Subject: Exoskeleton trainer for early walking practice

Dear design office,

Our rehabilitation wards need a lower limb exoskeleton trainer: a mobile machine that supports a patient and moves both legs through steps while a therapist steers it along the corridor. It is for the first weeks after a stroke or spinal injury, when a patient can't yet stand alone. We expect to take 120 a year.

Patients weigh up to 100 kg, are 1.55 to 1.85 m tall and have hips up to 420 mm wide. The trainer must carry limp legs at 50 steps a minute. For exercises, each hip needs 90 degrees of flexion and 15 of extension, and each knee must go from straight to 100 degrees. We want to take up to 60 kg off the legs while the pelvis still rises and falls by 40 mm. A patient starts on a stool, with the hips 700 mm above the floor, and should be standing within a minute.

Our doors are 1050 mm wide and 2000 mm high, and the parking bays are 1500 mm deep. One person pushes the trainer, so please stay under 140 kg. Patients are brought in from the front and need 620 mm of free width at floor level. Each hand support must take 750 N, and each foot support 1000 N.

It should run on 24 V for an hour away from a socket, at an average draw of 300 W. A power failure must never drop the patient, and both patient and therapist need a stop within reach. One therapist must be able to fit it to the next patient without tools. It is used indoors and wiped down daily. IEC 60601-1 and IEC 80601-2-78 apply.

Kind regards,
Head of rehabilitation equipment

The designer's answer:

**Holding a patient up without a boom**

The first question is where 100 kg hangs. An overhead boom with a harness is the familiar answer. For a patient of 1.85 m it needs some 300 mm of spreader and hook above the head, so it ends near 2150 mm and won't pass a 2000 mm door. I hold the pelvis from behind instead. A column stands on the cross beam of an H-shaped base that is open in front, and a carriage on it reaches forward to the hips.

The price is overhang. The patient hangs about 0.53 m ahead of the lift rails, and the lift pushes up 0.1 m behind them: 981 N x 0.63 m = 620 N m. The carriages sit 125 mm apart on two rails, so each takes 620 / 0.125 / 2 = 2.5 kN, and about 3.5 kN with the hung frame. The lift also stands 162 mm off the middle, which adds about 0.9 kN sideways. The rail sets are rated 17 kN. Two posts of 40 x 70 x 2 mm S235 tube (section modulus about 8000 mm³) see roughly 55 MPa between the screw holes, and about three times that, 165 of the steel's 235 MPa, at a hole's edge.

The base rails are 90 x 70 x 2 tube with 720 mm between them. Front castors turned inward cut that to about 690. The patient hangs 156 mm behind the front wheels' contact in their worst position, so the weight stays inside the wheelbase.

**Lifting, and letting the pelvis move**

The lift has to hold without power, so I buy a self-locking 24 V actuator: 4 kN, 500 mm, 10 mm/s. Patient and hung frame come to about 1.45 kN. The hip axis travels from 620 to 1120 mm.

Weight relief needs something soft. A counterweight would have to balance the 465 N of the empty carriage and 60 kg of patient, which is over 100 kg of iron on a 140 kg machine. I put a coil spring between the actuator's rod and the carriage. It has 6 mm wire, 52 mm outside diameter and 9 coils, which gives 15 N/mm. Fitted 31 mm short of its free length it carries the empty carriage, and 65 mm further it carries 975 N of patient. A relief of 60 kg takes 39 mm of that, and half of the pelvis's 40 mm takes 20; a tenth more allows for a softer spring or a heavier carriage. With 50 mm of travel the mean relief would stop at about 46 kg. At the end of the travel the wire sees about 780 MPa and the coils are 14 mm short of closing. Beyond that the spring head lands on a solid shoulder. Raising or lowering the rod sets the relief, and a load pin under the actuator reads it.

The patient sits in a cloth saddle on two risers that climb outward at 48 degrees. Each pulls 500 / sin 48° = 673 N, of which 450 N is sideways. That settles how the pelvis width is locked. A wing screw tightened by hand to 5 N m clamps with about 2 kN, and at a friction of 0.15 it slips at about 310 N. So the screw's 8.5 mm dog point stands in one of a row of holes, 14 mm apart, and takes the pull in shear at 450 / 57 mm² = 8 MPa. At the widest step the risers lie near 39 degrees, which makes it about 610 N and 11 MPa.

**Legs that bend where the patient bends**

A push rod behind the thigh is cheap in parts, but over the hip's 105 degrees its lever falls to cos 52.5° = 0.61 of its best, and it stands where the patient sits. I put the motor and gear on the joint axis. Everything must then fit a flat barrel 110 mm across and 77 deep, which rules out a stacked planetary gear. A short-cup strain wave set of size 25 fits, with a frameless 70 x 10 mm motor inside its own housing.

A 16 kg leg has the same moment about the hip as 6.7 kg at the foot: 6.7 x 9.81 x 0.85 = 56 N m when held level. The trainer's own leg, about 11 kg centred some 0.38 m from the hip, adds 41. Together that is 97 N m level and 49 at 30 degrees. The gear is rated 47 N m, with a peak of 123 at the hip and 110 at the knee. The motor's 0.75 N m through 160 to 1 is 120 N m before losses, so the gear sets the continuous limit. At 50 steps a minute the knee's quickest stretch is 38 degrees in 0.3 s, or 127 deg/s. The 100 to 1 knee gives 180, and the hip 120 against the 73 it needs.

One crossed roller bearing, 50 x 80 x 13, carries each powered joint. The link is screwed to a plate on that bearing, so weight and side moment bypass the spoked disc that measures torque. A steel key in an arc groove stops the swing mechanically.

Thigh and shank each change length on a 50 x 14 mm 7075 bar with a miniature profile rail, driven by a self-locking 10 x 2 screw at 5 mm/s. That gives 370 to 490 mm at the thigh and 360 to 480 at the shank. With the shortest thigh, the hip's peak pushes the cuff with 123 / 0.163 = 755 N, 124 mm off the rail, and rolls the guide with 94 N m. Whether one long and one standard carriage take that isn't shown: the cuff also sits 65 mm above the upper one, which then bears 755 x 122 / 57 = 1.6 kN sideways. Both loads must be worked out together against the maker's static ratings, and the hip's torque capped at short thighs if they exceed them.

**Rails to hold, and doors to pass**

The pelvis opens wide, so the hand rails must stand clear of it in training and come in for doors. Each rail slides 60 mm on a square tang inside one 60 x 60 x 8 box bar. At 750 N on the grip, the 40 x 2.5 tube sees 750 x 410 / 2600 = 118 MPa at its end. A 60 x 2 sleeve takes over there and has 137 MPa at the socket. The rails are S355. A switch keeps the drives off until each rail is 36 mm out.

**Making 120 a year**

That volume doesn't pay for casting dies or injection moulds. The frame is sawn tube and laser-cut plate, welded, and the rail seats are milled after welding so that they lie true. Column panels are 1.5 mm 5052 sheet, which keeps the mass down. Links, arms and brackets are milled from 6061, or from 7075 where threads and narrow walls work hard. Drive housings are turned. The leg covers are vacuum-formed ABS with 3 degrees of draft. Castors, guides, gears, bearings, motors, actuator, switches and plugs are bought.

**Cables and service**

One trunk of 10 mm runs from the main board through the lift slot to a splitter on the carriage. From there one cable loops to each thigh and a second crosses the knee, both with plugs at each end. The 24 V, 20 Ah pack stands low behind its own hatch, and the door comes off on leads that unplug.

Assembly starts with the frame, then hood, lift, main board and cabinet. Each link is built on its chassis at the bench, from the output bearing outward. Pelvis, arms, thighs, shanks and feet follow, then cuffs, vest and sling.

**Against the brief**

The model that follows still lacks the changes named below, and can't be released without them.

- Door: met. It is 955 mm wide parked, 994 if both brake pedals point outward, and under 1700 high with the lift up.
- Bay: met, at about 1340 mm with the pedals to the rear.
- Mass: to be weighed. I specify 121 kg, which is my sum of the pieces and under 140.
- Floor width: met, about 690 mm.
- Heights: met for the legs. A thigh of about 380 mm at 1.55 m and a shank of about 455 at 1.85 m lie inside the slides. The shoulder straps start at one fixed height, 550 mm above the hip axis, which suits tall patients. At 1.55 m the shoulder lies near 450, so the back plate, its foam and the vest need a lower set of slots, and the plate lower studs with straps of their own, because moving the present straps would need a key. Their fit is to be tested.
- Hip width: met, with about 477 mm between the sling anchors at the widest step. That step needs a shank of 390 or more, or the shank cover meets the base rail. The step before leaves 449.
- Joint ranges: met, with the hip at 108 and 21 degrees and the knee from 2 beyond straight to 112. With a long shank the knee reaches 100 only with the hip flexed, because the controller keeps the heel off the column.
- Step rate: the average speeds above are met; the peaks between them and the heat with limp legs are to be tested.
- Lifting a straight limp leg: not shown. With the longest leg level I estimate 114 N m, far over the rating and only 9 under the peak, before any torque to speed it up. The leg's moment must be measured, and the controller must bend the knee first and limit the hold; for how long is to be worked out.
- Relief with pelvis movement: met for the mean relief, as 60 kg with 40 mm of movement uses 39 + 20 = 59 of the float's 65 mm. The relief swings by 300 N either way, and the spring's life under that swing is to be tested.
- Stool to standing: met; the full stroke takes 50 s.
- Hand supports: tube and sleeve hold by the stresses above, and even with the load at the grip's tip the sleeve has 750 x 995 / 5114 = 146 of its 355 MPa; the tang, the box bar and its arms are to be tested. Foot supports at 1000 N: to be tested.
- Running time: met, 25.6 V x 20 Ah = 512 Wh for 300 W.
- Power failure: met. The lift holds the patient, and the pelvis can sink no further than the float's travel of 65 mm. The joints have no friction brake; their windings are shorted, so a raised leg sinks slowly.
- Stops: met, on the door, the left hand rail and the hand control. A patient whose left hand is weak is given the hand control.
- Fitting without tools: met for width, leg length, rails and straps, and for heel position and the chest belt's height, which have knurled hand screws because plain ones would need a key. Ankle height needs a key, so that part is missed. Hand screws must replace its three screws, which stand only 16 mm apart; their pattern is to be worked out. To be tested are their hold, where 1000 N on the foot, some 70 mm inboard, pulls the foot plate off its stirrup, and the sling anchor's hold with the chest belt's hand screw left loose.
- Standards and daily wiping: to be tested. At the shortest setting the thigh bar comes within 5 mm of the hip disc, a pinch point; the slides therefore run only while a key is held. The shank bar comes as close to the knee disc, and the therapist's key doesn't protect the patient's fingers. Guards must close both gaps at every length; their room over the full swing is to be worked out.

design.py (build123d, millimetres) builds the pieces and their assembly, and ends with product, the parts list, where each made piece names the folder of its shop programs. Part 1 of 5:

FILE: design.py
"""Lower limb rehabilitation exoskeleton trainer: two powered legs on a lifting column and a wheeled base."""

import math
from collections import defaultdict
from contextlib import contextmanager

from build123d import *


SIDES = {"left": 1, "right": -1}  # the patient's, along x
CLEAR = {2: 2.4, 3: 3.4, 4: 4.5, 5: 5.5, 6: 6.6, 8: 9, 10: 11, 12: 13}  # ISO 273 clearance holes
PATIENT = 100  # kg
LEG_AT_FOOT = 6.7  # kg; the patient's leg weighs 16, and lies in the cuffs too: this has its moment about the hip
PIN_PRESS = 0.02  # a hole that grips an m6 pin is reamed this much under its size
GUIDE_ROOM = 0.14  # a milled seat is this much wider than the link runner or width rail in it: the two widths stray by 0.12 together at worst
X, Y, Z = Vector(1, 0, 0), Vector(0, 1, 0), Vector(0, 0, 1)

# Base
RAIL_W, RAIL_H, RAIL_WALL, RAIL_L = 90, 70, 2, 1272
RAIL_X, RAIL_FRONT, RAIL_Z = 405, -244, 135
PAD_T, FLANGE_T = 10, 8
FLANGE_SIZE, FLANGE_BOLTS = (116, 64), (88, 42)
CASTOR_Y, CASTOR_BOLTS = (-168, 955), (70, 56)
CASTOR_H, CASTOR_TRAIL, WHEEL_D, WHEEL_W = RAIL_Z - RAIL_H / 2 - PAD_T, 22, 70, 44
BEAM, BEAM_WALL, BEAM_HALF = 60, 2, RAIL_X - RAIL_W / 2 - PAD_T - FLANGE_T

# Column and cabinet
SKIN = 1.5
COL_HALF, COL_LOW, COL_TOP, COL_R = 205, 108, 1515, 25
COL_FRONT = 540
COL_BACK = 720
POST_X, POST_W, POST_D, POST_WALL, POST_LOW, POST_L = 123, 40, 70, 2, 112, 1330
SEAT_W, SEAT_BAR, SEAT_T, GUSSET_T, GUSSET_TOP = 35, 8, 5, 4, 265
POST_FRONT = COL_FRONT + SKIN
POST_BACK = POST_FRONT + POST_D
BEAM_Y, BEAM_TOP = POST_BACK + BEAM / 2, RAIL_Z + BEAM / 2
RIB_T, RIB_W, RIB_SIDE_Y, RIB_BACK_X = 4, 20, 650, 191
RIB_Z = (290, 825, POST_LOW + POST_L + RIB_W / 2)
HATCH_HALF, HATCH_Z = 160, (185, 580)
HATCH_SCREWS = [(s * (HATCH_HALF + 12), z) for s in (-1, 1) for z in (200, 382.5, 565)]
CAB_HALF, CAB_LOW, CAB_TOP, CAB_R, CAB_FRONT, CAB_GAP = 275, 620, 1225, 35, 610, 4
CAB_BACK = 830
DOOR_SCREWS_X, DOOR_SCREW_IN = (-200, 0, 200), 12
PANEL_AT, PANEL_CUT, PANEL_SCREWS = (0, 1110), (230, 130), (246, 146)
STOP_AT, SWITCH_AT, CHARGE_AT = (195, 1130), (60, 820), (130, 820)
POST_TIES = {"Lift": (-1, 530), "Load pin": (-1, 340), "Battery": (1, 530), "Door stop": (1, 1000), "Touch panel": (1, 1090),
             "Rail switch left": (1, 860), "Rail switch right": (-1, 860)}  # which post, and height
CORD_AT = (-252, 638)
HONEYCOMB_AT, HONEYCOMB_SIDE, AIR_HOLE = (41, 370), 96, 3
BATTERY, TRAY_T, STRAP_W, STRAP_SCREW_X = (170, 90, 220), 3, 20, 97
BATTERY_PAD = 2.5  # rubber 3 thick, as squeezed
BATTERY_Y = POST_BACK + RIB_T + BATTERY[1] / 2
MAIN_BOARD, MAIN_Z, MAIN_LIFT = (220, 120), 715, 10
MAIN_HOLES = [(x, y) for x in (-100, 0, 100) for y in (-55, 55)]

# Lift
LIFT_RANGE = (-400, 100)
GUIDE_W, GUIDE_H, GUIDE_LOW, GUIDE_L, GUIDE_PITCH = 30, 14, 503, 800, 20
GUIDE_HOLES = [GUIDE_PITCH * (k + 1.5) for k in range(38)]
GUIDE_SCREWS = GUIDE_HOLES[:17:4] + GUIDE_HOLES[21::4]
GUIDE_Y = POST_FRONT - SEAT_T
RUNNER_H, RUNNER_W, RUNNER_Z, RUNNER_BOLTS, FACED = 30, 50, (1035, 1160), (38, 36), 0.5
CARRIAGE_T, CARRIAGE_BACK = 8, GUIDE_Y - RUNNER_H + FACED
CARRIAGE_FRONT = CARRIAGE_BACK - CARRIAGE_T
SLOT_X, SLOT_LOW, SLOT_TOP, SLOT_W = -162, 474, 1350, 11.6
GUARD_SLIDE_Z, GUARD_SCREW_Z, PANEL_SLOT_W = SLOT_LOW + 13, SLOT_TOP - 10, SLOT_W + 6
GUARD_LIP, GUARD_BOSS_D, GUARD_PLAY, GUARD_GROWTH, GUARD_WASHER_T = 2, 8, 0.2, 2.5, 1
ACTUATOR_Y, ACTUATOR_Z, ACTUATOR_SHUT, LOWERING_AT = 644, 185, 670, (-25, 22, 40)
ROD_PIN_Z = ACTUATOR_Z + ACTUATOR_SHUT - LIFT_RANGE[0]
EYE_HALF, PIN_HEAD, PIN_FLATS, PIN_LEAD, KEEPER_T, KEEPER_GAP = 12.5, (18, 12), 14, (-9, 0, 9), 4, 1.5  # the load pin and its keeper
# The float's heights count from the rod's pin. Its spring (15 N/mm) bears the empty carriage with 465 N, and 975 N of the patient more at the end of its travel.
FLOAT, FLOAT_SEAT, FLOAT_D, FLOAT_WIRE, FLOAT_COILS, FLOAT_L, FLOAT_FREE, STEM_D = 65, -12, 52, 6, 9, 145, 176, 20
MANDREL_D, HEAD_LOW, HEAD_T, HEAD_HALF, HEAD_BORE, HEAD_SCREWS = 37, FLOAT_SEAT + FLOAT_L, 12, 13, 23, [(564, 120), (594, 120)]
TONGUE_T, TONGUE_FRONT, TONGUE_CLIP, TRUNK_Z, TRUNK_TIE_Y, RIB_CLIP_Y = 6, 552, (588, 905), 1010, 549, 690
TRUNK_D, HIP_CABLE_D, KNEE_CABLE_D, TRUNK_HOLE, TRUNK_PLUG_L, CLIP_FOOT, CLIP_LIFT = 10, 8.3, 7, 16, 64, 3.5, 18
SPLITTER_Z, SPLITTER_SCREW_X = 1155, 44
CANTILEVER_X, CANTILEVER_W, CANTILEVER_NOSE, CANTILEVER_LOW, CANTILEVER_TOP, CANTILEVER_HOLE = 168, 36, 172, 1048, 1094, (282, 1059)
CANTILEVER_BOLT_X, CANTILEVER_BOLT_Z = 8, (1040, 1126, 1146)

# Handles
TUBE_D, PUSH_D, TUBE_BEND, GRIP_D = 40, 32, 80, 50
HANDLE_WALL, PUSH_WALL = 2.5, 1.5
HANDLE_X, HANDLE_Z, HANDLE_KNEE, HANDLE_RISE, HANDLE_TIP, GRIP_START = 430, 925, -150, 42, 165, 15
SLEEVE_D, SLEEVE_WALL, SLEEVE_Y, REDUCER_L, LINER_BORE, LINER_L = 60, 2, 240, 40, 41, 64
CROSSBAR_D, CROSSBAR_HALF, CROSSBAR_Y, WINDOW_X, WINDOW_H = 60, 392, 752, (280, 316), 27
CROSSBAR_WALL, CROSSBAR_BOLTS = 8, (28, 34)
CROSSBAR_FRONT, CROSSBAR_BACK = CROSSBAR_Y - CROSSBAR_D / 2, CROSSBAR_Y + CROSSBAR_D / 2
HANDLE_ARM_T, BAR_FLANGE, BAR_FLANGE_T, PUSH_LUG_T = 6, (44, 84), 12, 8
HANDLE_ARM_X = POST_X - (POST_W + HANDLE_ARM_T) / 2
SPREAD, TANG_T, TANG_END, TANG_GROOVE, SOCKET_R, PINCH_X, PINCH_Y = 60, CROSSBAR_D - 2 * CROSSBAR_WALL - 0.3, 226, 4.6, 37, 38.5, 15  # a hand rail slides out by SPREAD
KNOB_X, KNOB_STUD, NUT_PLATE_T, NUT_PLATE_SCREWS, RAIL_SWITCH_X, RAIL_SWITCH_L = 368, 25, 8, (352, 384), 262, 24
RAIL_CLEAR = RAIL_SWITCH_X - TANG_END  # so far out a hand rail frees its switch, and its grip is over 30 from the thigh at the widest pelvis
PLUNGER_D, PLUNGER_L, PLUNGER_STROKE = 4, 10, 1.5  # of the rail switch
RAIL_STOP_Y, RAIL_CORD_Y, RAIL_CORD_X, PENDANT_Y, PENDANT_L, CORD_D = 50, 540, 240, 540, 160, 5
STOP_BOX, STOP_BOX_H, SADDLE_H, SADDLE_SCREW_X = (58, 44), 42, 23, 24.5
PUSH_Z, PUSH_KNEE, PUSH_TIP, PUSH_GRIP_L = 1010, 268, 237, 192
PUSH_Y, PUSH_BEND, PUSH_SWEEP = CROSSBAR_BACK + PUSH_LUG_T + PUSH_D / 2, 55, 55  # the grips sweep back from the handle bar

# Pelvis
PELVIS_FRONT, PELVIS_T, PELVIS_LOW, PELVIS_Z, PELVIS_TOP, PELVIS_TAB, PELVIS_HALF = 180, 18, 1129, 1160, 1184, 1236, 230
PELVIS_BACK = PELVIS_FRONT + PELVIS_T
DOCK_T, DOCK_TOP, DOCK_SCREW_Z = 20, 1124, (1138, 1175)
WIDTH_RANGE, WIDTH_STEP, WIDTH_STOP_AT, WIDTH_STOP_D = (-14, 56), 14, (147, 1134), 5
WIDTH_RAIL, WIDTH_RUNNER, WIDTH_RUNNER_X, WIDTH_BOLTS = (20, 17.5), (77.5, 44, 30), (55, 134), (36, 32)  # profile rail size 20
WIDTH_SEAT, WIDTH_SINK, WIDTH_SCREW_X = PELVIS_BACK - 2, 8.5, range(-210, 211, 60)
WIDTH_BAR_Y, WIDTH_BAR_T, WIDTH_BAR_LOW, WIDTH_BAR_GRIP = WIDTH_SEAT + WIDTH_RUNNER[2], 18, 1126, 11
DOCK_BOLT_Y, WING_Y, WING_L = (191, 260), 213, 145
DOG_D, DOG_L, DOG_HOLE, DOG_FREE = 8.5, 10, 8.8, -7 * 360  # the wing screw's point, and the turning that draws it out of its hole
ARM_IN, ARM_OUT, ARM_TAIL, ARM_FRONT, ARM_BACK = 248, 315, 280, -28, WIDTH_BAR_Y + 2
ARM_LOW, ARM_FLOOR, ARM_TOP, LID_T = 1112, 1128, 1183, 3
ARM_BOLTS = [(x, z) for x in (256, 272) for z in (1141, 1173)]
LID_SCREWS = [(255, -19), (264, 50), (264, 215)]
ARM_PORT, ARM_CLIP = (297, 1163), (222, 1169)
ARM_SLIT_END, ARM_SLIT_Z, ARM_SLIT_SAW, SLIT_W = (255, ARM_FRONT - 18.5), 1173, 40, 2
HANGER_TOP, HANGER_NECK, HANGER_DEEP, HANGER_BOLTS = 1115, 40, 32, [(272, -10), (272, 10)]
UPRIGHT_T, UPRIGHT_Y, UPRIGHT_W, UPRIGHT_TOP, UPRIGHT_SCREW_Z = 8, 10, 36, 1315, (1135, 1157)
BACK_T, BACK_SCREWS = 3, [(x, 1140) for x in (-100, 100)]
SPINE_W, SPINE_D, SPINE_LAP, SPINE_SCREW_Z, SPINE_STUD_Z = 20, 25, 22, (1198, 1224), (1300, 1500)
BACK_Y, BACK_PAD_T, DEPTH_PADS = PELVIS_FRONT - BACK_T, 20, 3
FOAM_T, VEST_T, VEST_LOW, WEB_T, BELT_DROOP = 10, 3, 1190, 3, 9
TAPE_W, TAPE_T = 50, 1  # hook and loop
LAYERS = {"strap": (0, WEB_T), "hook": ((WEB_T + TAPE_T) / 2, TAPE_T), "loop": ((WEB_T + 3 * TAPE_T) / 2, TAPE_T), "flap": (WEB_T + 2 * TAPE_T, WEB_T)}  # of a closure: offset and thickness
SHOULDER_X, SHOULDER_Z, SHOULDER_W, SHOULDER_SPLAY = 85, 1570, 78, -6
SHOULDER_REACH, UNDERARM_W, UNDERARM_X = 223, 60, 90  # as drawn, the straps go round a chest 208 deep
SHOULDER_SLOT, SHOULDER_CLAMPS, SHOULDER_STUD_X = -256, (-62, -295), 22
BELT_FRONT, BELT_DEPTH, BELT_LAP, STRAP_CLAMP_T, SPACER_D = {"left": -120, "right": -120 + LAYERS["flap"][0]}, 250, 110, 3, 14
BELTS = {"Chest": (1236, 80), "Waist": (1149, 72)}  # height and width
SLING_AT, SLING_RISE, SLING_W, SLING_SLOT, SLING_ROUND, ANCHOR_T, ANCHOR_W = (210, 1262), 48, 38, (47, 7), 3, 12, 24
RISER_HALF, RISER_LAP, GROIN_X, GROIN_TOP, GROIN_LOW, GROIN_R, BUCKLE_T, BUCKLE_SLOT = 79, (-212, -268), 40, 1108, 978, 60, 4, 22.5
SEAT_FRONT_W, SEAT_REAR_W, SEAT_TOP, SEAT_TIE_Z = 130, 190, 1048, 1068

# Legs. A link's x runs down the leg from its joint, and its z outward from the inner face of the joint's disc.
HIP_X, HIP_Z, LEAN = 258, 1020, 3.5
LENGTH = {"Thigh": 400, "Shank": 390}
HOUSING = {"Thigh": 312, "Shank": 294}
SWING = {"Thigh": (-21, 108), "Shank": (-2, 112)}  # from stop to stop
SLIDE_RANGE, ANKLE_RANGE = (-30, 90), (-25, 15)
DISC_R, DISC_PCD, BAR_W, BAR_T, BAR_START = 45, 60, 50, 14, 80
BARREL_R, BODY_HALF, DECK_LOW, DECK, COVER_TOP, COVER_EDGE, COVER_WALL = 55, 46, 15, 30, 92, 16, 2.7
COVER_DRAFT = 3
COVER_SLOPE = math.tan(math.radians(COVER_DRAFT))
COVER_SCREW_Y = 38
COVER_SCREWS = [(x, y) for x in (55, 228) for y in (-COVER_SCREW_Y, COVER_SCREW_Y)]
KEY_AT, KEY_SIZE, KEY_CUT = (82, 46), (42, 26), (36, 20)
VENT_AT, VENT_PITCH, VENT_COUNT, VENT_L = (155, 52), 9.2, 7, 24
RING_D, RING_BORE, RING_T = 62, 54, 1
COVER_TIE = (96, 17)
LUG_OUT, LUG_ENDS, LUG_SLOPE, LUG_PINS = 39, (-56, -24), 9, [(-47, 9), (-33, 6.5)]  # x from the housing's lower end, and z
LUG_SLIT, LUG_SLIT_AT, LUG_SLIT_ANGLE = (15, 2.2, 1.5), (-40, 7.75), 40  # length, width and depth
SOCKETS = {"Thigh": [(0, 71, 146), (216, 66, 90)], "Shank": [(150, 68, 90)]}  # x, z and angle
SOCKET_D, PLUG_L = 12, 38
STOP_R, STOP_W, STOP_ARC, STOP_LOW, STOP_PLAY, RELIEF = 41, 5, 28, 4, 0.2, 5

# Joint drive, from the output up
TORQUE_D, TORQUE_LOW, SPOKE_TOP, TORQUE_TOP, PILOT_D, FLEX_PCD, GAUGE_ROOM, GAUGE_TOP = 68.6, 12, 16.5, 21.5, 20, 30, 51, 15.5
OUTPUT_D, WEB_LOW, WEB_TOP, WEB_PCD, WEB_SCREWS = 72, 20, 26, 44.5, 12
CROSSED_D = 50  # bore
CROSSED_OD = 80  # outer diameter
CROSSED_B = 13  # width
CROSSED_PITCH = 64.3  # rollers' circle
CROSSED_ROLLER = 4.9  # roller diameter, about
ROLLER_LOW = 23.5
ROLLER_TOP = ROLLER_LOW + CROSSED_B
HUB_D, COLLAR_D, FLEX_LOW, GEAR_ROOM, SPIGOT_D, SPIGOT_LOW, DOWEL_ANGLES = 38, 58, 39, 68, 84, 24, (127.5, 232.5)
SPLINE_D, SPLINE_PCD, SPLINE_SCREWS, SPLINE_LOW, SPLINE_TOP, WAVE_LOW = 85, 76, 12, 46, 56, 49
DOWEL_D, MOTOR_SEAL, SEAL_DEPTH, NOTCH_HALF, NOTCH_LOW = 4, 65, 0.8, 6, 72
GEARS = {"Hip": (160, 123, 120), "Knee": (100, 110, 180)}  # ratio, peak N m, degrees a second
GEAR_RATED = 47
DRIVE_D, DRIVE_PCD, DRIVE_ANGLES, GEAR_TOP = 100, 92.5, (50, 95, 160, 200, 265, 310), 60
MOTOR_D, STATOR_D, STATOR_LOW, MOTOR_TOP, CAP_TOP, CAP_PCD = 82, 70, 67, 83.5, 86, 76
ROTOR_BORE, JOURNAL_D, BALL_D, BALL_W, BALL_Z, STUB_D, STUB_FLAT = 40, 12, 21, 5, (57.5, 74), 10, 4
SHIM_T, END_PLAY, ENCODER_SCREWS, READER_X = 0.5, 0.03, [(0, -17), (0, 17)], (38.5, 58)
SHAFT_LOW, SHAFT_TOP, SHAFT_BORE, MAGNET_BORE, MAGNET_T = 46.5, 83, 5, 8, 3
CIRCLIP_GROOVE, CIRCLIP_SLOT = 9.6, 1.1  # DIN 471 10 x 1
WIRE_TUBE_D, WIRE_TUBE_WALL, WIRE_TUBE_Z = 4, 0.5, (30, 85.2)

# Length slide
SCREW_Z, NUT_X, NUT_L, NUT_HALF, NUT_SCREW_Y, NUT_BOLT_Y, MAGNET_Y = 43, 94, 14, 15.5, 10.5, 8, 9
TRACK_X, TRACK_L, TRACK_LOW, TRACK_TOP, SLIDER_W = 109, {"Thigh": 228, "Shank": 218}, 11, 27, 32
SLIDER_L, SLIDER_BOLTS = {"standard": 42, "long": 58.8}, {"standard": (20, 25), "long": (25, 25)}  # carriages of the miniature profile rail size 15
SLIDERS = {"Thigh": [("long", 228.5), ("standard", 285.5)], "Shank": [("standard", 220), ("standard", 275)]}  # kind and x; the thigh's cuff stands off its bar and rolls the guide
GUIDE_PIECES = {"Thigh": ("Thigh rail", "Thigh long runner", "Thigh runner"), "Shank": ("Link rail", "Link runner", "Link runner")}
TRACK_SCREWS = [TRACK_X + 9 + 40 * k for k in range(6)]
BLOCK_X, BLOCK_WALL, BLOCK_END, BLOCK_SCREWS = 204, 6, 232, [(212, -22), (212, 22)]
NUT_WAY, SLOT_COVER_W, SLOT_COVER_LOW, SLOT_COVER_TOP, SLOT_COVER_SCREWS = (61, BLOCK_X - 3), 23, 22, 32, [(56.5, -8), (56.5, 8)]
PLATE_T, PLATE_SCREW_Y, GEARMOTOR_SCREW_Y, SCREW_END = 3, 17, 8.5, 6
BOARD_X, BOARD_SIZE, BOARD_LIFT, BOARD_T = 158, (192, 62), 28, 1.6
BOARD_HOLES = [(x, y) for x in (-86, 30, 86) for y in (-26, 26)]
BUS_IN_AT, BUS_OUT_AT, PEG_AT, PEG_D = (6, -10), (22, -14), (-3.4, -1.5), 1.45  # pin 1 of each shrouded JST VH header, and from there the hole for its peg

# Cuffs, ankle and foot
THIGH_CUFF_AT, THIGH_CUFF, THIGH_CUFF_H = (193, -105), [(-92, 26), (-48, 92), (48, 92), (92, 26)], 236
SHIN_CUFF_AT, SHIN_CUFF, SHIN_CUFF_H = (112, -109), [(-92, -22), (-58, -72), (58, -72), (92, -22)], 150
SHELL_T, CUSHION_T, THIGH_BEND, SHIN_BEND, THIGH_STRAP_Y, SHIN_SLOT_X, SHIN_SLOT_H = 3, 10, 50, 35, -82, (-53, -48.5), 22
THIGH_SCREWS, SHIN_SCREWS, BRACKET_T, BRACKET_BOLTS = (26, 44), (66, 32), 5, (28, 30)
RIVET_IN, RIVET_Z, RIVET_HOLE, STRAP_BAR_T, THIGH_ROWS, SHIN_ROWS, THIGH_LAP, SHIN_LAP = 18, 13, 4.1, 2, (-26, 26), (-42, 42), (-60, 40), (75, 200)
FORK_ROOT, FORK_TIP = (-64, 22), (-92, -99)  # y and z in the link
FORK_BACK, FORK_DEEP, FORK_T, FORK_TAPER_X, FORK_BOLTS, FORK_HOLE = -5, 24, 10, 24, [(-5, 7), (16, 7)], 6.1
FORK_LUG_LOW, FORK_LUG_SEAT, FORK_LUG_SCREWS = 1, 7.5, [(x, -35) for x in (-21, -7, 7, 21)]
FORK_L = math.dist(FORK_ROOT, FORK_TIP)
ANKLE_HALF, ANKLE_UP, ANKLE_DOWN, ANKLE_FLOOR, CHEEK_T, ANKLE_BOSS, ANKLE_BOSS_H, ANKLE_CAP_T, BAR_POCKET = 27, 64, 20, 7.9, 11, 22, 18, 2, 4
ANKLE_PIN, ANKLE_BUSH_L, ANKLE_STOP_D, ANKLE_STOP_R, CHEEK_SCREWS, CHEEK_DOWEL_X = 12, (9, 12), 6, 14.5, [(-30, 0), (-54, 0)], -42
SPRING_Y, SPRING_D, SPRING_WIRE, SPRING_L, SPRING_FREE, SPRING_COILS = 18, 10, 2, 51, 57.5, 15.5  # the foot stays level up to 2.4 N m either way
SHOE_L, SHOE_W, SHOE_H = 7, 13, 16
STIRRUP_T, STIRRUP_LOW, TRUNNION_L = 10, ANKLE_FLOOR + 1.05, (9.3, 12)
STIRRUP_Z = STIRRUP_LOW + STIRRUP_T / 2
STIRRUP_ROWS, STIRRUP_BOLT_Y = (35, 51, 67), (-16, 0, 16)  # by these rows the ankle's axis is 64, 80 or 96 above the foot plate
FOOT_X, FOOT_Z, FOOT_T, FOOT_NECK, SOLE_T, SOLE_HALF, TOE_Y, HEEL_Y, HEEL_R = 141, 159, 8, 64, 4, 62, -138, 95, 40
FOOT_STRAPS = {"Toe": (-90.5, 25, 70, 52), "Instep": (-58.5, 38, 98, 57)}  # y, width, rise and radius
HEEL_SCREW_X, HEEL_SCREW_Y = 12, 48
HEEL_AT, HEEL_STEP, HEEL_BLOCK_H, HEEL_BLOCK_SCREWS = 62, 10, 28, [(-25, 4), (25, 4)]  # the heel's back lies 52, 62 or 72 behind the ankle's axis


# Features that many pieces share

def grid(a, b, at=(0, 0)):
    return [(at[0] + i * a / 2, at[1] + j * b / 2) for i in (-1, 1) for j in (-1, 1)]


def polar(r, angle):
    return r * math.cos(math.radians(angle)), r * math.sin(math.radians(angle))


def circle_of(pcd, count, start=0, x=0):
    return [(x + u, v) for u, v in (polar(pcd / 2, start + 360 * k / count) for k in range(count))]


def level(points, z):
    return [(x, y, z) for x, y in points]


def upright(points, y):
    return [(x, y, z) for x, z in points]


def block(xs, ys, zs, r=0, along=Axis.Z, mode=Mode.ADD):
    """A box between limits, with its edges along one axis rounded."""
    low, size = zip(*((min(v), abs(v[1] - v[0])) for v in (xs, ys, zs)))
    box = Solid.make_box(*size, Plane(low))
    add(box.fillet(r, box.edges().filter_by(along)) if r else box, mode=mode)


def pocket(xs, ys, zs, r=0, along=Axis.Z):
    block(xs, ys, zs, r, along, Mode.SUBTRACT)


def boss(d, points, way, length, mode=Mode.ADD):
    add([Solid.make_cylinder(d / 2, length, Plane(p, z_dir=way)) for p in points], mode=mode)


def holes(d, points, way, depth):
    boss(d, points, way, depth, Mode.SUBTRACT)


def countersinks(mouth, d, points, way):
    add([Solid.make_cone(mouth / 2, d / 2, (mouth - d) / 2, Plane(p, z_dir=way)) for p in points], mode=Mode.SUBTRACT)


def sunk_holes(m, points, way, depth):
    """Holes for ISO 10642 screws."""
    holes(CLEAR[m], points, way, depth)
    countersinks(2.24 * m, CLEAR[m], points, way)


def path_through(points, closed=False):
    """Lines through points (u, v), with an arc at each one that is given as (u, v, radius)."""
    spots, corners = [Vector(p[0], p[1]) for p in points], []
    for k, p in enumerate(spots):
        if len(points[k]) < 3:
            corners.append([p])
            continue
        a, b, r = (spots[k - 1] - p).normalized(), (spots[(k + 1) % len(spots)] - p).normalized(), points[k][2]
        half = math.acos(a.dot(b)) / 2
        corners.append([p + a * (r / math.tan(half)), p + (a + b).normalized() * (r / math.sin(half) - r), p + b * (r / math.tan(half))])
    edges = []
    for k, corner in enumerate(corners):
        if len(corner) == 3:
            edges.append(Edge.make_three_point_arc(*corner))
        if closed or k + 1 < len(corners):
            edges.append(Edge.make_line(corner[-1], corners[(k + 1) % len(corners)][0]))
    return Wire(edges)


def outline(points):
    return Face(path_through(points, closed=True))


def both_halves(points, across=0):
    """The points and their mirror images; across names the coordinate that changes its sign."""
    return [*points, *(tuple(-c if i == across else c for i, c in enumerate(p)) for p in reversed(points) if p[across])]


def beside(points, gap):
    """The same open path, gap to its left."""
    spots = [Vector(p[0], p[1]) for p in points]
    normals = [Z.cross(b - a).normalized() for a, b in zip(spots, spots[1:])]
    moved = []
    for k, p in enumerate(spots):
        a, b = normals[max(k - 1, 0)], normals[min(k, len(normals) - 1)]
        q = p + (a + b) * (gap / (1 + a.dot(b)))
        moved.append((q.X, q.Y, *(r - math.copysign(1, a.cross(b).Z) * gap for r in points[k][2:])))
    return moved


def bent(points, t):
    """The section of a sheet t thick along a centre line."""
    return beside(points, t / 2) + beside(points, -t / 2)[::-1]


def lap_layer(line, layer):
    """The section of one layer of a hook-and-loop closure; the layers lie to the left of the strap's centre line."""
    gap, t = LAYERS[layer]
    return bent(beside(line, gap), t)


def prism(points, along, limits, mode=Mode.ADD):
    """An outline in (y, z), (x, z) or (x, y), extruded along "x", "y" or "z" between limits."""
    plane, way = {"x": (Plane.YZ, X), "y": (Plane.XZ, Y), "z": (Plane.XY, Z)}[along]
    extrude(Pos(way * limits[0]) * (plane * outline(points)), limits[1] - limits[0], dir=way, mode=mode)


def corners(profile):
    """A turned profile's points (radius, z), from (diameter, z) or (diameter, z, chamfer)."""
    spots, points = [Vector(p[0] / 2, p[1]) for p in profile], []
    for k, p in enumerate(spots):
        near = (spots[k - 1], spots[(k + 1) % len(spots)])
        points += [p + (q - p).normalized() * profile[k][2] for q in near] if len(profile[k]) > 2 else [p]
    return [(round(p.X, 4), round(p.Y, 4)) for p in points]


def turned(profile):
    revolve(Plane.XZ * outline(corners(profile)), Axis.Z)


def about(half, middle=0):
    return middle - half, middle + half


def box_tube(w, h, wall, zs, r=3):
    block(about(w / 2), about(h / 2), zs, r)
    pocket(about(w / 2 - wall), about(h / 2 - wall), zs, max(r - wall, 0))


def swept(points, plane, d, bore):
    """A tube along a path in a plane."""
    path = plane * path_through(points)
    with BuildSketch(Plane(path @ 0, z_dir=path % 0)) as section:
        Circle(d / 2)
        Circle(bore / 2, mode=Mode.SUBTRACT)
    sweep(section.sketch.faces(), path)


def hexagon(across_flats, zs, mode=Mode.ADD):
    prism(circle_of(across_flats / math.cos(math.pi / 6), 6), "z", zs, mode)


def make_ring(d, bore, low, top):
    with BuildPart() as ring:
        turned([(bore, low), (d, low), (d, top), (bore, top)])
    return ring.part


# Base

def make_base_rail():
    with BuildPart() as rail:
        box_tube(RAIL_W, RAIL_H, RAIL_WALL, (0, RAIL_L))
    return rail.part


def make_castor_pad():
    with BuildPart() as pad:
        block(about(RAIL_W / 2), about(38), (0, PAD_T), 6)
        holes(8, level(grid(*CASTOR_BOLTS), 0), Z, PAD_T)
        holes(56, [(0, 0, 0)], Z, PAD_T)
    return pad.part


def flange_plate(t, hole):
    with BuildPart() as plate:
        block(about(FLANGE_SIZE[0] / 2), about(FLANGE_SIZE[1] / 2), (0, t), 5)
        holes(hole, level(grid(*FLANGE_BOLTS), 0), Z, t)
        holes(FLANGE_SIZE[1] - 2 * t, [(0, 0, 0)], Z, t)
    return plate.part


def make_rail_pad():
    return flange_plate(PAD_T, 8)


def make_beam_flange():
    return flange_plate(FLANGE_T, CLEAR[8])


def make_cross_beam():
    with BuildPart() as beam:
        box_tube(BEAM, BEAM, BEAM_WALL, about(BEAM_HALF))
    return beam.part


# Column frame

def make_post():
    with BuildPart() as post:
        box_tube(POST_W, POST_D, POST_WALL, (0, POST_L))
        holes(CLEAR[5], [(0, -POST_D / 2, GUIDE_LOW - POST_LOW + z) for z in GUIDE_SCREWS], Y, POST_WALL)
    return post.part


def make_rail_seat():
    """Both seats get their grooves and threads in one set-up, once the frame is welded."""
    with BuildPart() as seat:
        block((0, GUIDE_L), about(SEAT_W / 2), (0, SEAT_BAR))
        pocket((0, GUIDE_L), about(GUIDE_W / 2 + 0.03), (SEAT_T, SEAT_BAR))
        holes(5, [(x, 0, 0) for x in GUIDE_SCREWS], Z, SEAT_T)
    return seat.part


def make_post_gusset():
    """It straddles the cross beam, and leads the column's moment into three of its walls."""
    rear = BEAM + 0.4
    with BuildPart() as gusset:
        prism([(-50, POST_LOW, 5), (0, POST_LOW), (0, BEAM_TOP, 2), (rear, BEAM_TOP, 2), (rear, POST_LOW), (rear + 20, POST_LOW, 5), (rear + 20, BEAM_TOP + 20, 20),
               (0, GUSSET_TOP, 10), (-50, GUSSET_TOP, 5)], "x", about(GUSSET_T / 2))
    return gusset.part


def rib(front):
    side, back, r = COL_HALF - SKIN, COL_BACK - SKIN, 1.5 * RIB_T
    x, y = side - RIB_T / 2, back - RIB_T / 2
    with BuildPart() as band:
        prism(bent(both_halves([(RIB_BACK_X - 7, y), (x, y, r), (x, front + RIB_T / 2, r)]), RIB_T), "z", about(RIB_W / 2))
        for s in (-1, 1):
            holes(4, [(s * side, RIB_SIDE_Y, 0)], X * -s, RIB_T)
            holes(4, [(s * RIB_BACK_X, back, 0)], -Y, RIB_T)
            if front == POST_BACK:
                holes(4, [(s * side, RIB_CLIP_Y, 0)], X * -s, RIB_T)
                holes(4, [(s * STRAP_SCREW_X, front, 0)], Y, RIB_T)
    return band.part


def make_rib():
    return rib(POST_BACK)


def make_top_rib():
    """It stands on the posts' front walls, out of the float's way."""
    return rib(POST_FRONT + 1)


def make_actuator_lug():
    rise = ACTUATOR_Z - BEAM_TOP
    with BuildPart() as lug:
        prism(both_halves([(24, 0), (12, rise + 11, 9)]), "z", about(TONGUE_T / 2))
        holes(10.2, [(0, rise, -TONGUE_T / 2)], Z, TONGUE_T)
    return lug.part


def make_pin_keeper():
    """Its jaws hold the load pin by the flats of its head, so that the pin measures upright. They are open to the rear, where pin and lead come in."""
    rise = ACTUATOR_Z - BEAM_TOP
    with BuildPart() as keeper:
        prism([(-22, 0), (12, 0), (12, rise + 15, 3), (-22, rise + 15, 8)], "z", (0, KEEPER_T))
        pocket((-10.5, 20), about(PIN_FLATS / 2 + 0.2, rise), (0, KEEPER_T), 2)
    return keeper.part


def make_battery_tray():
    lip = (BATTERY[1] + TRAY_T) / 2 + 0.3
    with BuildPart() as tray:
        prism(bent(both_halves([(lip, 22), (lip, TRAY_T / 2, 1.5 * TRAY_T)]), TRAY_T), "x", about(BATTERY[0] / 2))
        pocket(about(70), about(30), (0, TRAY_T), 10)
    return tray.part


def battery_strap_path():
    x = (BATTERY[0] + SKIN) / 2 + 0.5
    return both_halves([(STRAP_SCREW_X + 10, SKIN / 2), (x, SKIN / 2, 4), (x, BATTERY[1] + BATTERY_PAD + SKIN / 2, 4)])


def make_battery_strap():
    with BuildPart() as strap:
        prism(bent(battery_strap_path(), SKIN), "y", about(STRAP_W / 2))
        holes(CLEAR[4], [(x, 0, 0) for x in about(STRAP_SCREW_X)], Z, SKIN)
    return strap.part


def make_board_tray():
    with BuildPart() as tray:
        block(about(POST_X), about(65), (0, TRAY_T), 5)
        holes(3, level(MAIN_HOLES, 0), Z, TRAY_T)
        pocket(about(106), about(47), (0, TRAY_T), 10)
    return tray.part


def make_handle_arm():
    """A plate on edge: it takes a hand rail's moment from the handle bar into the post."""
    with BuildPart() as arm:
        prism(both_halves([(POST_FRONT + 8, 45, 5), (CROSSBAR_FRONT - BAR_FLANGE_T, BAR_FLANGE[1] / 2 - 3)], 1), "x", about(HANDLE_ARM_T / 2))
        holes(40, [(-HANDLE_ARM_T / 2, y, 0) for y in about(30, POST_BACK)], X, HANDLE_ARM_T)
    return arm.part


def make_bar_flange():
    with BuildPart() as flange:
        block(about(BAR_FLANGE[0] / 2), about(BAR_FLANGE[1] / 2), (0, BAR_FLANGE_T), 5)
        holes(8, level(grid(*CROSSBAR_BOLTS), 0), Z, BAR_FLANGE_T)
    return flange.part


# Column and cabinet covers: x and z as in the product, y from the piece's front

def honeycomb():
    """Air holes in a zigzag along one cell's six sides and a neighbour's."""
    corners = [Vector(HONEYCOMB_AT) + Vector(p) for p in circle_of(2 * HONEYCOMB_SIDE, 6)]
    sides = [*zip(corners, corners[1:] + corners[:1]), (corners[5], corners[5] + Vector(polar(HONEYCOMB_SIDE, -60)))]
    spots = [a + (b - a) * (k / 16) + Z.cross(b - a).normalized() * 2.5 * (-1) ** k for a, b in sides for k in range(1, 16)]
    return [(p.X, p.Y) for p in spots]


def make_column_front():
    with BuildPart() as panel:
        block(about(COL_HALF), (0, SKIN), (COL_LOW, COL_TOP), COL_R, Axis.Y)
        for x in about(POST_X):
            pocket(about(SEAT_W / 2 + 1.5, x), (0, SKIN), (GUIDE_LOW - 2, GUIDE_LOW + GUIDE_L + 2), 1, Axis.Y)
        pocket(about(PANEL_SLOT_W / 2, SLOT_X), (0, SKIN), (SLOT_LOW + 26, SLOT_TOP - 20), 4, Axis.Y)
        pocket(about(GUARD_BOSS_D / 2 + GUARD_PLAY, SLOT_X), (0, SKIN), about(GUARD_BOSS_D / 2 + GUARD_GROWTH, GUARD_SLIDE_Z), GUARD_BOSS_D / 2, Axis.Y)
        holes(CLEAR[4], [(SLOT_X, 0, GUARD_SCREW_Z)], Y, SKIN)
        holes(AIR_HOLE, upright(honeycomb(), 0), Y, SKIN)
    return panel.part


def half_band(half, low, top, r, depth):
    x, z0, z1 = half - SKIN / 2, low + SKIN / 2, top - SKIN / 2
    prism(bent([(0, z0), (x, z0, r - SKIN / 2), (x, z1, r - SKIN / 2), (0, z1)], SKIN), "y", (0, depth))


def make_column_side_left():
    depth = COL_BACK - SKIN - POST_FRONT
    with BuildPart() as side:
        half_band(COL_HALF, COL_LOW, COL_TOP, COL_R, depth)
        pocket((0, COL_HALF), (POST_D - 1.5, depth), (COL_LOW, BEAM_TOP + 2))
        holes(CLEAR[4], [(COL_HALF, RIB_SIDE_Y - POST_FRONT, z) for z in RIB_Z[::2]], -X, SKIN)
        holes(8, [(COL_HALF, RIB_CLIP_Y - POST_FRONT, RIB_Z[1])], -X, SKIN)  # clears the tip of the cable clip's screw
    return side.part


def make_column_side_right():
    blank = mirror(make_column_side_left(), Plane.YZ)
    with BuildPart() as side:
        add(blank)
        holes(16, [(-COL_HALF, y - POST_FRONT, ROD_PIN_Z + z) for y, z in HEAD_SCREWS], X, SKIN)
        holes(16, [(-COL_HALF, ACTUATOR_Y + LOWERING_AT[1] - POST_FRONT, ACTUATOR_Z + LOWERING_AT[2])], X, SKIN)
    return side.part


def make_column_back():
    with BuildPart() as panel:
        prism(both_halves([(COL_HALF, BEAM_TOP + 2, 2), (COL_HALF, COL_TOP, COL_R)]), "y", (0, SKIN))
        pocket(about(165), (0, SKIN), (CAB_LOW + 20, CAB_TOP - 30), 15, Axis.Y)
        pocket(about(HATCH_HALF), (0, SKIN), HATCH_Z, 15, Axis.Y)
        holes(CLEAR[4], [(x, 0, z) for x in about(RIB_BACK_X) for z in RIB_Z], Y, SKIN)
        holes(5.4, upright(HATCH_SCREWS, 0), Y, SKIN)  # for M4 self-clinching nuts
    return panel.part


def make_battery_hatch():
    with BuildPart() as hatch:
        block(about(HATCH_HALF + 22), (0, SKIN), (HATCH_Z[0] - 10, HATCH_Z[1] + 10), 15, Axis.Y)
        holes(CLEAR[4], upright(HATCH_SCREWS, 0), Y, SKIN)
    return hatch.part


def cabinet_side():
    front = CAB_FRONT + SKIN
    depth, wall = CAB_BACK - SKIN - front, (CAB_HALF - SKIN, CAB_HALF)
    with BuildPart() as side:
        half_band(CAB_HALF, CAB_LOW, CAB_TOP, CAB_R, depth)
        pocket((0, COL_HALF + CAB_GAP), (0, COL_BACK - front), (CAB_LOW, CAB_TOP))
        pocket(wall, about(CROSSBAR_D / 2 + 1, CROSSBAR_Y - front), about(CROSSBAR_D / 2 + 1, HANDLE_Z), 1, Axis.X)
        pocket(wall, (PUSH_Y - front - 8, depth + 20), (PUSH_Z - 35, PUSH_Z + 18), 10, Axis.X)
    return side.part


def make_cabinet_side_left():
    return cabinet_side()


def make_cabinet_side_right():
    return mirror(cabinet_side(), Plane.YZ)


def cabinet_wing():
    inner = COL_HALF + CAB_GAP
    with BuildPart() as wing:
        prism([(inner, CAB_LOW), (CAB_HALF, CAB_LOW, CAB_R), (CAB_HALF, CAB_TOP, CAB_R), (inner, CAB_TOP)], "y", (0, SKIN))
    return wing.part


def make_cabinet_wing_left():
    blank = cabinet_wing()
    with BuildPart() as wing:
        add(blank)
        holes(10, [(RAIL_CORD_X, 0, HANDLE_Z)], Y, SKIN)
    return wing.part


def make_cabinet_wing_right():
    blank = mirror(cabinet_wing(), Plane.YZ)
    with BuildPart() as wing:
        add(blank)
        with BuildSketch(Plane.XZ):
            with Locations((-236, 700)), GridLocations(1, 8, 1, 12):
                SlotOverall(30, 3)
        extrude(amount=-SKIN, mode=Mode.SUBTRACT)
        holes(10, upright([CORD_AT], 0), Y, SKIN)
    return wing.part


def make_door_ledge():
    with BuildPart() as ledge:
        prism([(0, 0), (20, 0), (20, 4), (4, 4), (4, 20), (0, 20)], "x", about(220))
        holes(4, [(x, 0, DOOR_SCREW_IN) for x in DOOR_SCREWS_X], Y, 4)
    return ledge.part


def door_screws():
    return [(x, z) for x in DOOR_SCREWS_X for z in (CAB_LOW + SKIN + DOOR_SCREW_IN, CAB_TOP - SKIN - DOOR_SCREW_IN)]


def make_cabinet_door():
    with BuildPart() as door:
        block(about(CAB_HALF), (0, SKIN), (CAB_LOW, CAB_TOP), CAB_R, Axis.Y)
        pocket(about(PANEL_CUT[0] / 2 + 0.5, PANEL_AT[0]), (0, SKIN), about(PANEL_CUT[1] / 2 + 0.5, PANEL_AT[1]), 2, Axis.Y)
        holes(CLEAR[4], upright(door_screws() + grid(*PANEL_SCREWS, PANEL_AT), 0), Y, SKIN)
        holes(22.3, upright([STOP_AT, SWITCH_AT, CHARGE_AT], 0), Y, SKIN)  # IEC 60947-5-1 panel holes
        for x in about(CAB_HALF):  # the push bar comes out at the corners
            pocket(about(30, x), (0, SKIN), (PUSH_Z - 35, PUSH_Z + 18), 10, Axis.Y)
        with BuildSketch(Plane.XZ):
            with Locations((0, 700)), GridLocations(80, 12, 3, 5):
                SlotOverall(60, 4)
        extrude(amount=-SKIN, mode=Mode.SUBTRACT)
    return door.part


def make_slot_guard():
    """It hangs from its upper screw and grows downward with heat: the lower screw seats on a boss that slides in the panel. Lips in the panel's slot keep its legs from spreading."""
    with BuildPart() as guard:
        block(about(13), (SLOT_LOW, SLOT_TOP), (0, 15), 10)
        block(about(PANEL_SLOT_W / 2 - GUARD_PLAY), (SLOT_LOW + 36, SLOT_TOP - 30), (-GUARD_LIP, 0))
        boss(GUARD_BOSS_D, [(0, GUARD_SLIDE_Z, 0)], -Z, GUARD_LIP)
        pocket(about(SLOT_W / 2), (SLOT_LOW + 28, SLOT_TOP - 22), (-GUARD_LIP, 15), 4)
        holes(4, [(0, GUARD_SLIDE_Z, -GUARD_LIP), (0, GUARD_SCREW_Z, 0)], Z, 13)
    return guard.part


# Lift carriage

def make_carriage_plate():
    with BuildPart() as plate:
        block(about(CANTILEVER_X + CANTILEVER_W / 2 + 4), (0, CARRIAGE_T), (TRUNK_Z - 15, RUNNER_Z[1] + 30), 8, Axis.Y)
        pocket(about(92), (0, CARRIAGE_T), (1022, 1140), 20, Axis.Y)
        for x in about(POST_X):  # the runners' seats, faced after welding
            pocket(about(RUNNER_W / 2 + 1, x), (CARRIAGE_T - FACED, CARRIAGE_T), (COL_LOW, COL_TOP))
        holes(CLEAR[5], [(u, 0, v) for x in about(POST_X) for z in RUNNER_Z for u, v in grid(*RUNNER_BOLTS, (x, z))], Y, CARRIAGE_T)
        holes(CLEAR[8], [(x, 0, z) for x in about(CANTILEVER_X + CANTILEVER_BOLT_X) for z in CANTILEVER_BOLT_Z], Y, CARRIAGE_T)
        holes(4, [(x, 0, SPLITTER_Z) for x in about(SPLITTER_SCREW_X)], Y, CARRIAGE_T)
        holes(TRUNK_HOLE, [(SLOT_X, 0, TRUNK_Z)], Y, CARRIAGE_T)
    return plate.part


def make_lift_tongue():
    back, top, edge = POST_BACK - 5, ROD_PIN_Z + HEAD_LOW, TRUNK_Z + TRUNK_D / 2
    with BuildPart() as tongue:
        prism([(CARRIAGE_BACK, 1056), (COL_FRONT, edge, 5), (576, edge, 10), (576, TONGUE_CLIP[1] - 12, 5), (back, TONGUE_CLIP[1] - 12, 5), (back, top, 3), (TONGUE_FRONT, top, 3), (TONGUE_FRONT, 1129, 6),
               (CARRIAGE_BACK, 1129)], "x", about(TONGUE_T / 2))
        holes(8.2, [(-TONGUE_T / 2, y, ROD_PIN_Z + z) for y, z in HEAD_SCREWS], X, TONGUE_T)
        holes(4, [(-TONGUE_T / 2, *TONGUE_CLIP)], X, TONGUE_T)
        holes(8.2, [(-TONGUE_T / 2, TRUNK_TIE_Y, edge + 11)], X, TONGUE_T)  # for the tie that keeps the trunk in line with the slot
    return tongue.part


SPRING_GUIDE = [(0, FLOAT_SEAT - 5), (FLOAT_D, FLOAT_SEAT - 5, 0.5), (FLOAT_D, FLOAT_SEAT, 0.5), (MANDREL_D, FLOAT_SEAT), (MANDREL_D, HEAD_LOW - FLOAT, 1), (STEM_D - 0.04, HEAD_LOW - FLOAT),
                (STEM_D - 0.04, HEAD_LOW + HEAD_T, 0.8), (0, HEAD_LOW + HEAD_T)]


def make_spring_guide():
    """It caps the actuator's rod. Its shoulder ends the float's travel."""
    with BuildPart() as guide:
        turned(SPRING_GUIDE)
        holes(25.2, [(0, 0, 12.5)], -Z, 30)
        holes(10, [(-MANDREL_D / 2, 0, 0)], X, MANDREL_D)
        holes(8, [(0, 0, HEAD_LOW + HEAD_T)], -Z, 22)
    return guide.part


def make_float_spring():
    return make_ring(FLOAT_D, FLOAT_D - 2 * FLOAT_WIRE, 0, FLOAT_L)

def make_spring_head():
    """It lies on the float's spring, and the lift tongue hangs between its cheeks."""
    front, rim = TONGUE_FRONT - ACTUATOR_Y, FLOAT_D / 2
    with BuildPart() as head:
        block(about(HEAD_HALF), (front, 0), (HEAD_LOW, HEAD_LOW + HEAD_T))
        boss(2 * rim, [(0, 0, HEAD_LOW)], Z, HEAD_T)
        fillet([e for e in head.edges().filter_by(Axis.Z) if -rim < e.center().Y < -1], 6)
        block(about(HEAD_HALF), (front, -rim - 4), (HEAD_LOW - 24, HEAD_LOW))
        pocket(about(TONGUE_T / 2 + 0.15), (front, 0), (HEAD_LOW - 24, HEAD_LOW))
        holes(HEAD_BORE, [(0, 0, HEAD_LOW)], Z, HEAD_T)
        holes(8.2, [(0, y - ACTUATOR_Y, z) for y, z in HEAD_SCREWS], -X, HEAD_HALF)
        holes(8, [(0, y - ACTUATOR_Y, z) for y, z in HEAD_SCREWS], X, HEAD_HALF)
    return head.part


def make_cantilever():
    half, root = CANTILEVER_W / 2, CARRIAGE_FRONT
    with BuildPart() as arm:
        prism([(CANTILEVER_NOSE, CANTILEVER_LOW, 4), (300, CANTILEVER_LOW, 60), (root - 30, 1026, 60), (root, 1026), (root, 1158), (root - 30, 1158, 30),
               (310, CANTILEVER_TOP, 60), (CANTILEVER_NOSE, CANTILEVER_TOP, 4)], "x", about(half))
        for xs in ((-half, -2.5), (2.5, half)):
            prism([(300, 1058, 9), (root - 38, 1038, 9), (root - 38, 1143, 9), (300, 1082, 9)], "x", xs, Mode.SUBTRACT)
        holes(8, [(x, root, z) for x in about(CANTILEVER_BOLT_X) for z in CANTILEVER_BOLT_Z], -Y, 23)  # one row for each hand
        holes(CLEAR[10], [(0, y, CANTILEVER_TOP) for y in DOCK_BOLT_Y], -Z, CANTILEVER_TOP - CANTILEVER_LOW)
        holes(CLEAR[12], [(0, WING_Y, CANTILEVER_TOP)], -Z, CANTILEVER_TOP - CANTILEVER_LOW)
        holes(6, [(-half, *CANTILEVER_HOLE)], X, CANTILEVER_W)
    return arm.part


# Handles

def make_handle_bar():
    """A square tube, stiff in torsion, in whose ends the hand rails' sockets slide."""
    half = CROSSBAR_D / 2
    with BuildPart() as bar:
        block(about(CROSSBAR_HALF), about(half), about(half), 2, Axis.X)
        pocket(about(CROSSBAR_HALF), about(half - CROSSBAR_WALL), about(half - CROSSBAR_WALL))
        for s in (-1, 1):
            pocket([s * x for x in WINDOW_X], about(half), about(WINDOW_H / 2), 13, Axis.Y)
            holes(CLEAR[8], upright(grid(*CROSSBAR_BOLTS, (s * HANDLE_ARM_X, 0)), half), -Y, CROSSBAR_D)
            holes(6, [(s * x, 0, half) for x in NUT_PLATE_SCREWS], -Z, CROSSBAR_WALL)
            holes(CLEAR[10], [(s * KNOB_X, 0, half)], -Z, CROSSBAR_WALL)
            holes(10, [(s * RAIL_SWITCH_X, 0, -half)], Z, CROSSBAR_WALL)
    return bar.part


def make_nut_plate():
    with BuildPart() as plate:
        block((NUT_PLATE_SCREWS[0] - 8, CROSSBAR_HALF), about(11), (0, NUT_PLATE_T), 5)
        holes(10, [(KNOB_X, 0, 0)], Z, NUT_PLATE_T)
        holes(CLEAR[6], [(x, 0, 0) for x in NUT_PLATE_SCREWS], Z, NUT_PLATE_T)
    return plate.part


def make_handle_socket():
    """Two screws draw its slit bore shut on the rail. Its square tang slides in the handle bar: a star knob presses on the floor of its groove, whose end is the outer stop."""
    end, shoulder, half, deep = TANG_END - HANDLE_X, CROSSBAR_HALF - HANDLE_X, TANG_T / 2, about(CROSSBAR_D / 2)
    with BuildPart() as socket:
        prism(both_halves([(end, half - 2), (end + 4, half), (PINCH_X + 9, half, 2)], 1), "y", deep)  # the ramp at its end presses the rail switch's plunger in
        boss(2 * SOCKET_R, [(0, deep[0], 0)], Y, CROSSBAR_D)
        fillet([e for e in socket.edges().filter_by(Axis.Y) if abs(e.center().X) < SOCKET_R and abs(abs(e.center().Z) - half) < 0.01], 7.1)
        for s in (-1, 1):
            pocket((end, shoulder), (s * half, s * CROSSBAR_D), about(half))
        holes(SLEEVE_D + 0.1, [(0, deep[0], 0)], Y, CROSSBAR_D)
        pocket((end + 14, WINDOW_X[1] - HANDLE_X), deep, about(WINDOW_H / 2), 13, Axis.Y)
        pocket((0, PINCH_X + 9), deep, about(SLIT_W / 2))
        holes(CLEAR[8], [(PINCH_X, y, 0) for y in about(PINCH_Y)], Z, half)
        holes(8, [(PINCH_X, y, 0) for y in about(PINCH_Y)], -Z, half)
        pocket((NUT_PLATE_SCREWS[0] - 3 - SPREAD - HANDLE_X, shoulder - 2), about(CLEAR[10] / 2), (half - TANG_GROOVE, half), 5.2)
    return socket.part


def hand_rail_path(start):
    y, z = polar(HANDLE_TIP, 180 - HANDLE_RISE)
    return [(start, 0), (HANDLE_KNEE, 0, TUBE_BEND), (HANDLE_KNEE + y, z)]


def make_hand_rail_right():
    with BuildPart() as rail:
        swept(hand_rail_path(SLEEVE_Y - REDUCER_L), Plane.YZ, TUBE_D, TUBE_D - 2 * HANDLE_WALL)
    return rail.part


def make_hand_rail_left():
    plain = make_hand_rail_right()
    with BuildPart() as rail:
        add(plain)
        holes(9, [(0, RAIL_STOP_Y, 0)], -X, TUBE_D)  # for the stop button's cord, where bending doesn't stress the wall
    return rail.part


def make_rail_sleeve_right():
    """The rear half of a hand rail, where its moment is greatest."""
    return make_ring(SLEEVE_D, SLEEVE_D - 2 * SLEEVE_WALL, SLEEVE_Y, CROSSBAR_BACK)


def make_rail_sleeve_left():
    plain = make_rail_sleeve_right()
    with BuildPart() as sleeve:
        add(plain)
        holes(10, [(0, 0, RAIL_CORD_Y)], -X, SLEEVE_D)
    return sleeve.part


TUBE_SPIGOT, SLEEVE_SPIGOT = TUBE_D - 2 * HANDLE_WALL - 0.3, SLEEVE_D - 2 * SLEEVE_WALL - 0.3
RAIL_REDUCER = [(31.5, -REDUCER_L - 6), (TUBE_SPIGOT, -REDUCER_L - 6, 0.5), (TUBE_SPIGOT, -REDUCER_L), (TUBE_D, -REDUCER_L), (SLEEVE_D, -6), (SLEEVE_D, 0), (SLEEVE_SPIGOT, 0), (SLEEVE_SPIGOT, 16, 0.5),
                (52.5, 16), (52.5, -6), (31.5, -REDUCER_L)]


def make_rail_reducer():
    """A hollow cone between rail and sleeve; its spigots centre them and back the two butt welds."""
    return make_round(RAIL_REDUCER)


SLEEVE_LINER = [(LINER_BORE, -LINER_L, 0.5), (SLEEVE_SPIGOT, -LINER_L, 1), (SLEEVE_SPIGOT, 0, 0.3), (LINER_BORE, 0, 0.5)]


def make_sleeve_liner():
    """It keeps the thin sleeve round where the socket clamps it."""
    return make_round(SLEEVE_LINER)


PUSH_PLANE = Plane((0, 0, 0), x_dir=X, z_dir=(0, *polar(-1, PUSH_SWEEP)))


def push_tip():
    x, z = polar(PUSH_TIP, -PUSH_BEND)
    return PUSH_KNEE + x, z


def make_push_bar():
    with BuildPart() as bar:
        swept(both_halves([push_tip(), (PUSH_KNEE, 0, TUBE_BEND)]), PUSH_PLANE, PUSH_D, PUSH_D - 2 * PUSH_WALL)
    return bar.part


def make_push_lug():
    """It carries the push bar, and spreads the pull of the handle bar's four bolts."""
    half = BAR_FLANGE[0] / 2 + 2
    with BuildPart() as lug:
        prism(both_halves([(half, -CROSSBAR_D / 2, 5), (half, CROSSBAR_D / 2, 20), (14, PUSH_Z - HANDLE_Z + 10, 4)]), "z", (0, PUSH_LUG_T))
        holes(CLEAR[8], level(grid(*CROSSBAR_BOLTS), 0), Z, PUSH_LUG_T)
    return lug.part


# Pelvis

def dock_screws():
    return [(x, z) for x in about(CANTILEVER_X) for z in DOCK_SCREW_Z]


def make_pelvis_beam():
    with BuildPart() as beam:
        prism(both_halves([(PELVIS_HALF, PELVIS_LOW, 5), (PELVIS_HALF, PELVIS_TOP, 5), (22, PELVIS_TOP, 10), (22, PELVIS_TAB, 6)]), "y", (PELVIS_FRONT, PELVIS_BACK))
        pocket(about(PELVIS_HALF), (WIDTH_SEAT, PELVIS_BACK), about((WIDTH_RAIL[0] + GUIDE_ROOM) / 2, PELVIS_Z))
        holes(5, upright([(x, PELVIS_Z) for x in WIDTH_SCREW_X] + BACK_SCREWS, PELVIS_FRONT), Y, PELVIS_T)
        holes(8, upright(dock_screws() + [(0, z) for z in SPINE_SCREW_Z], PELVIS_FRONT), Y, PELVIS_T)
        holes(WIDTH_STOP_D - PIN_PRESS, [(x, PELVIS_BACK, WIDTH_STOP_AT[1]) for x in about(WIDTH_STOP_AT[0])], -Y, 11)
    return beam.part
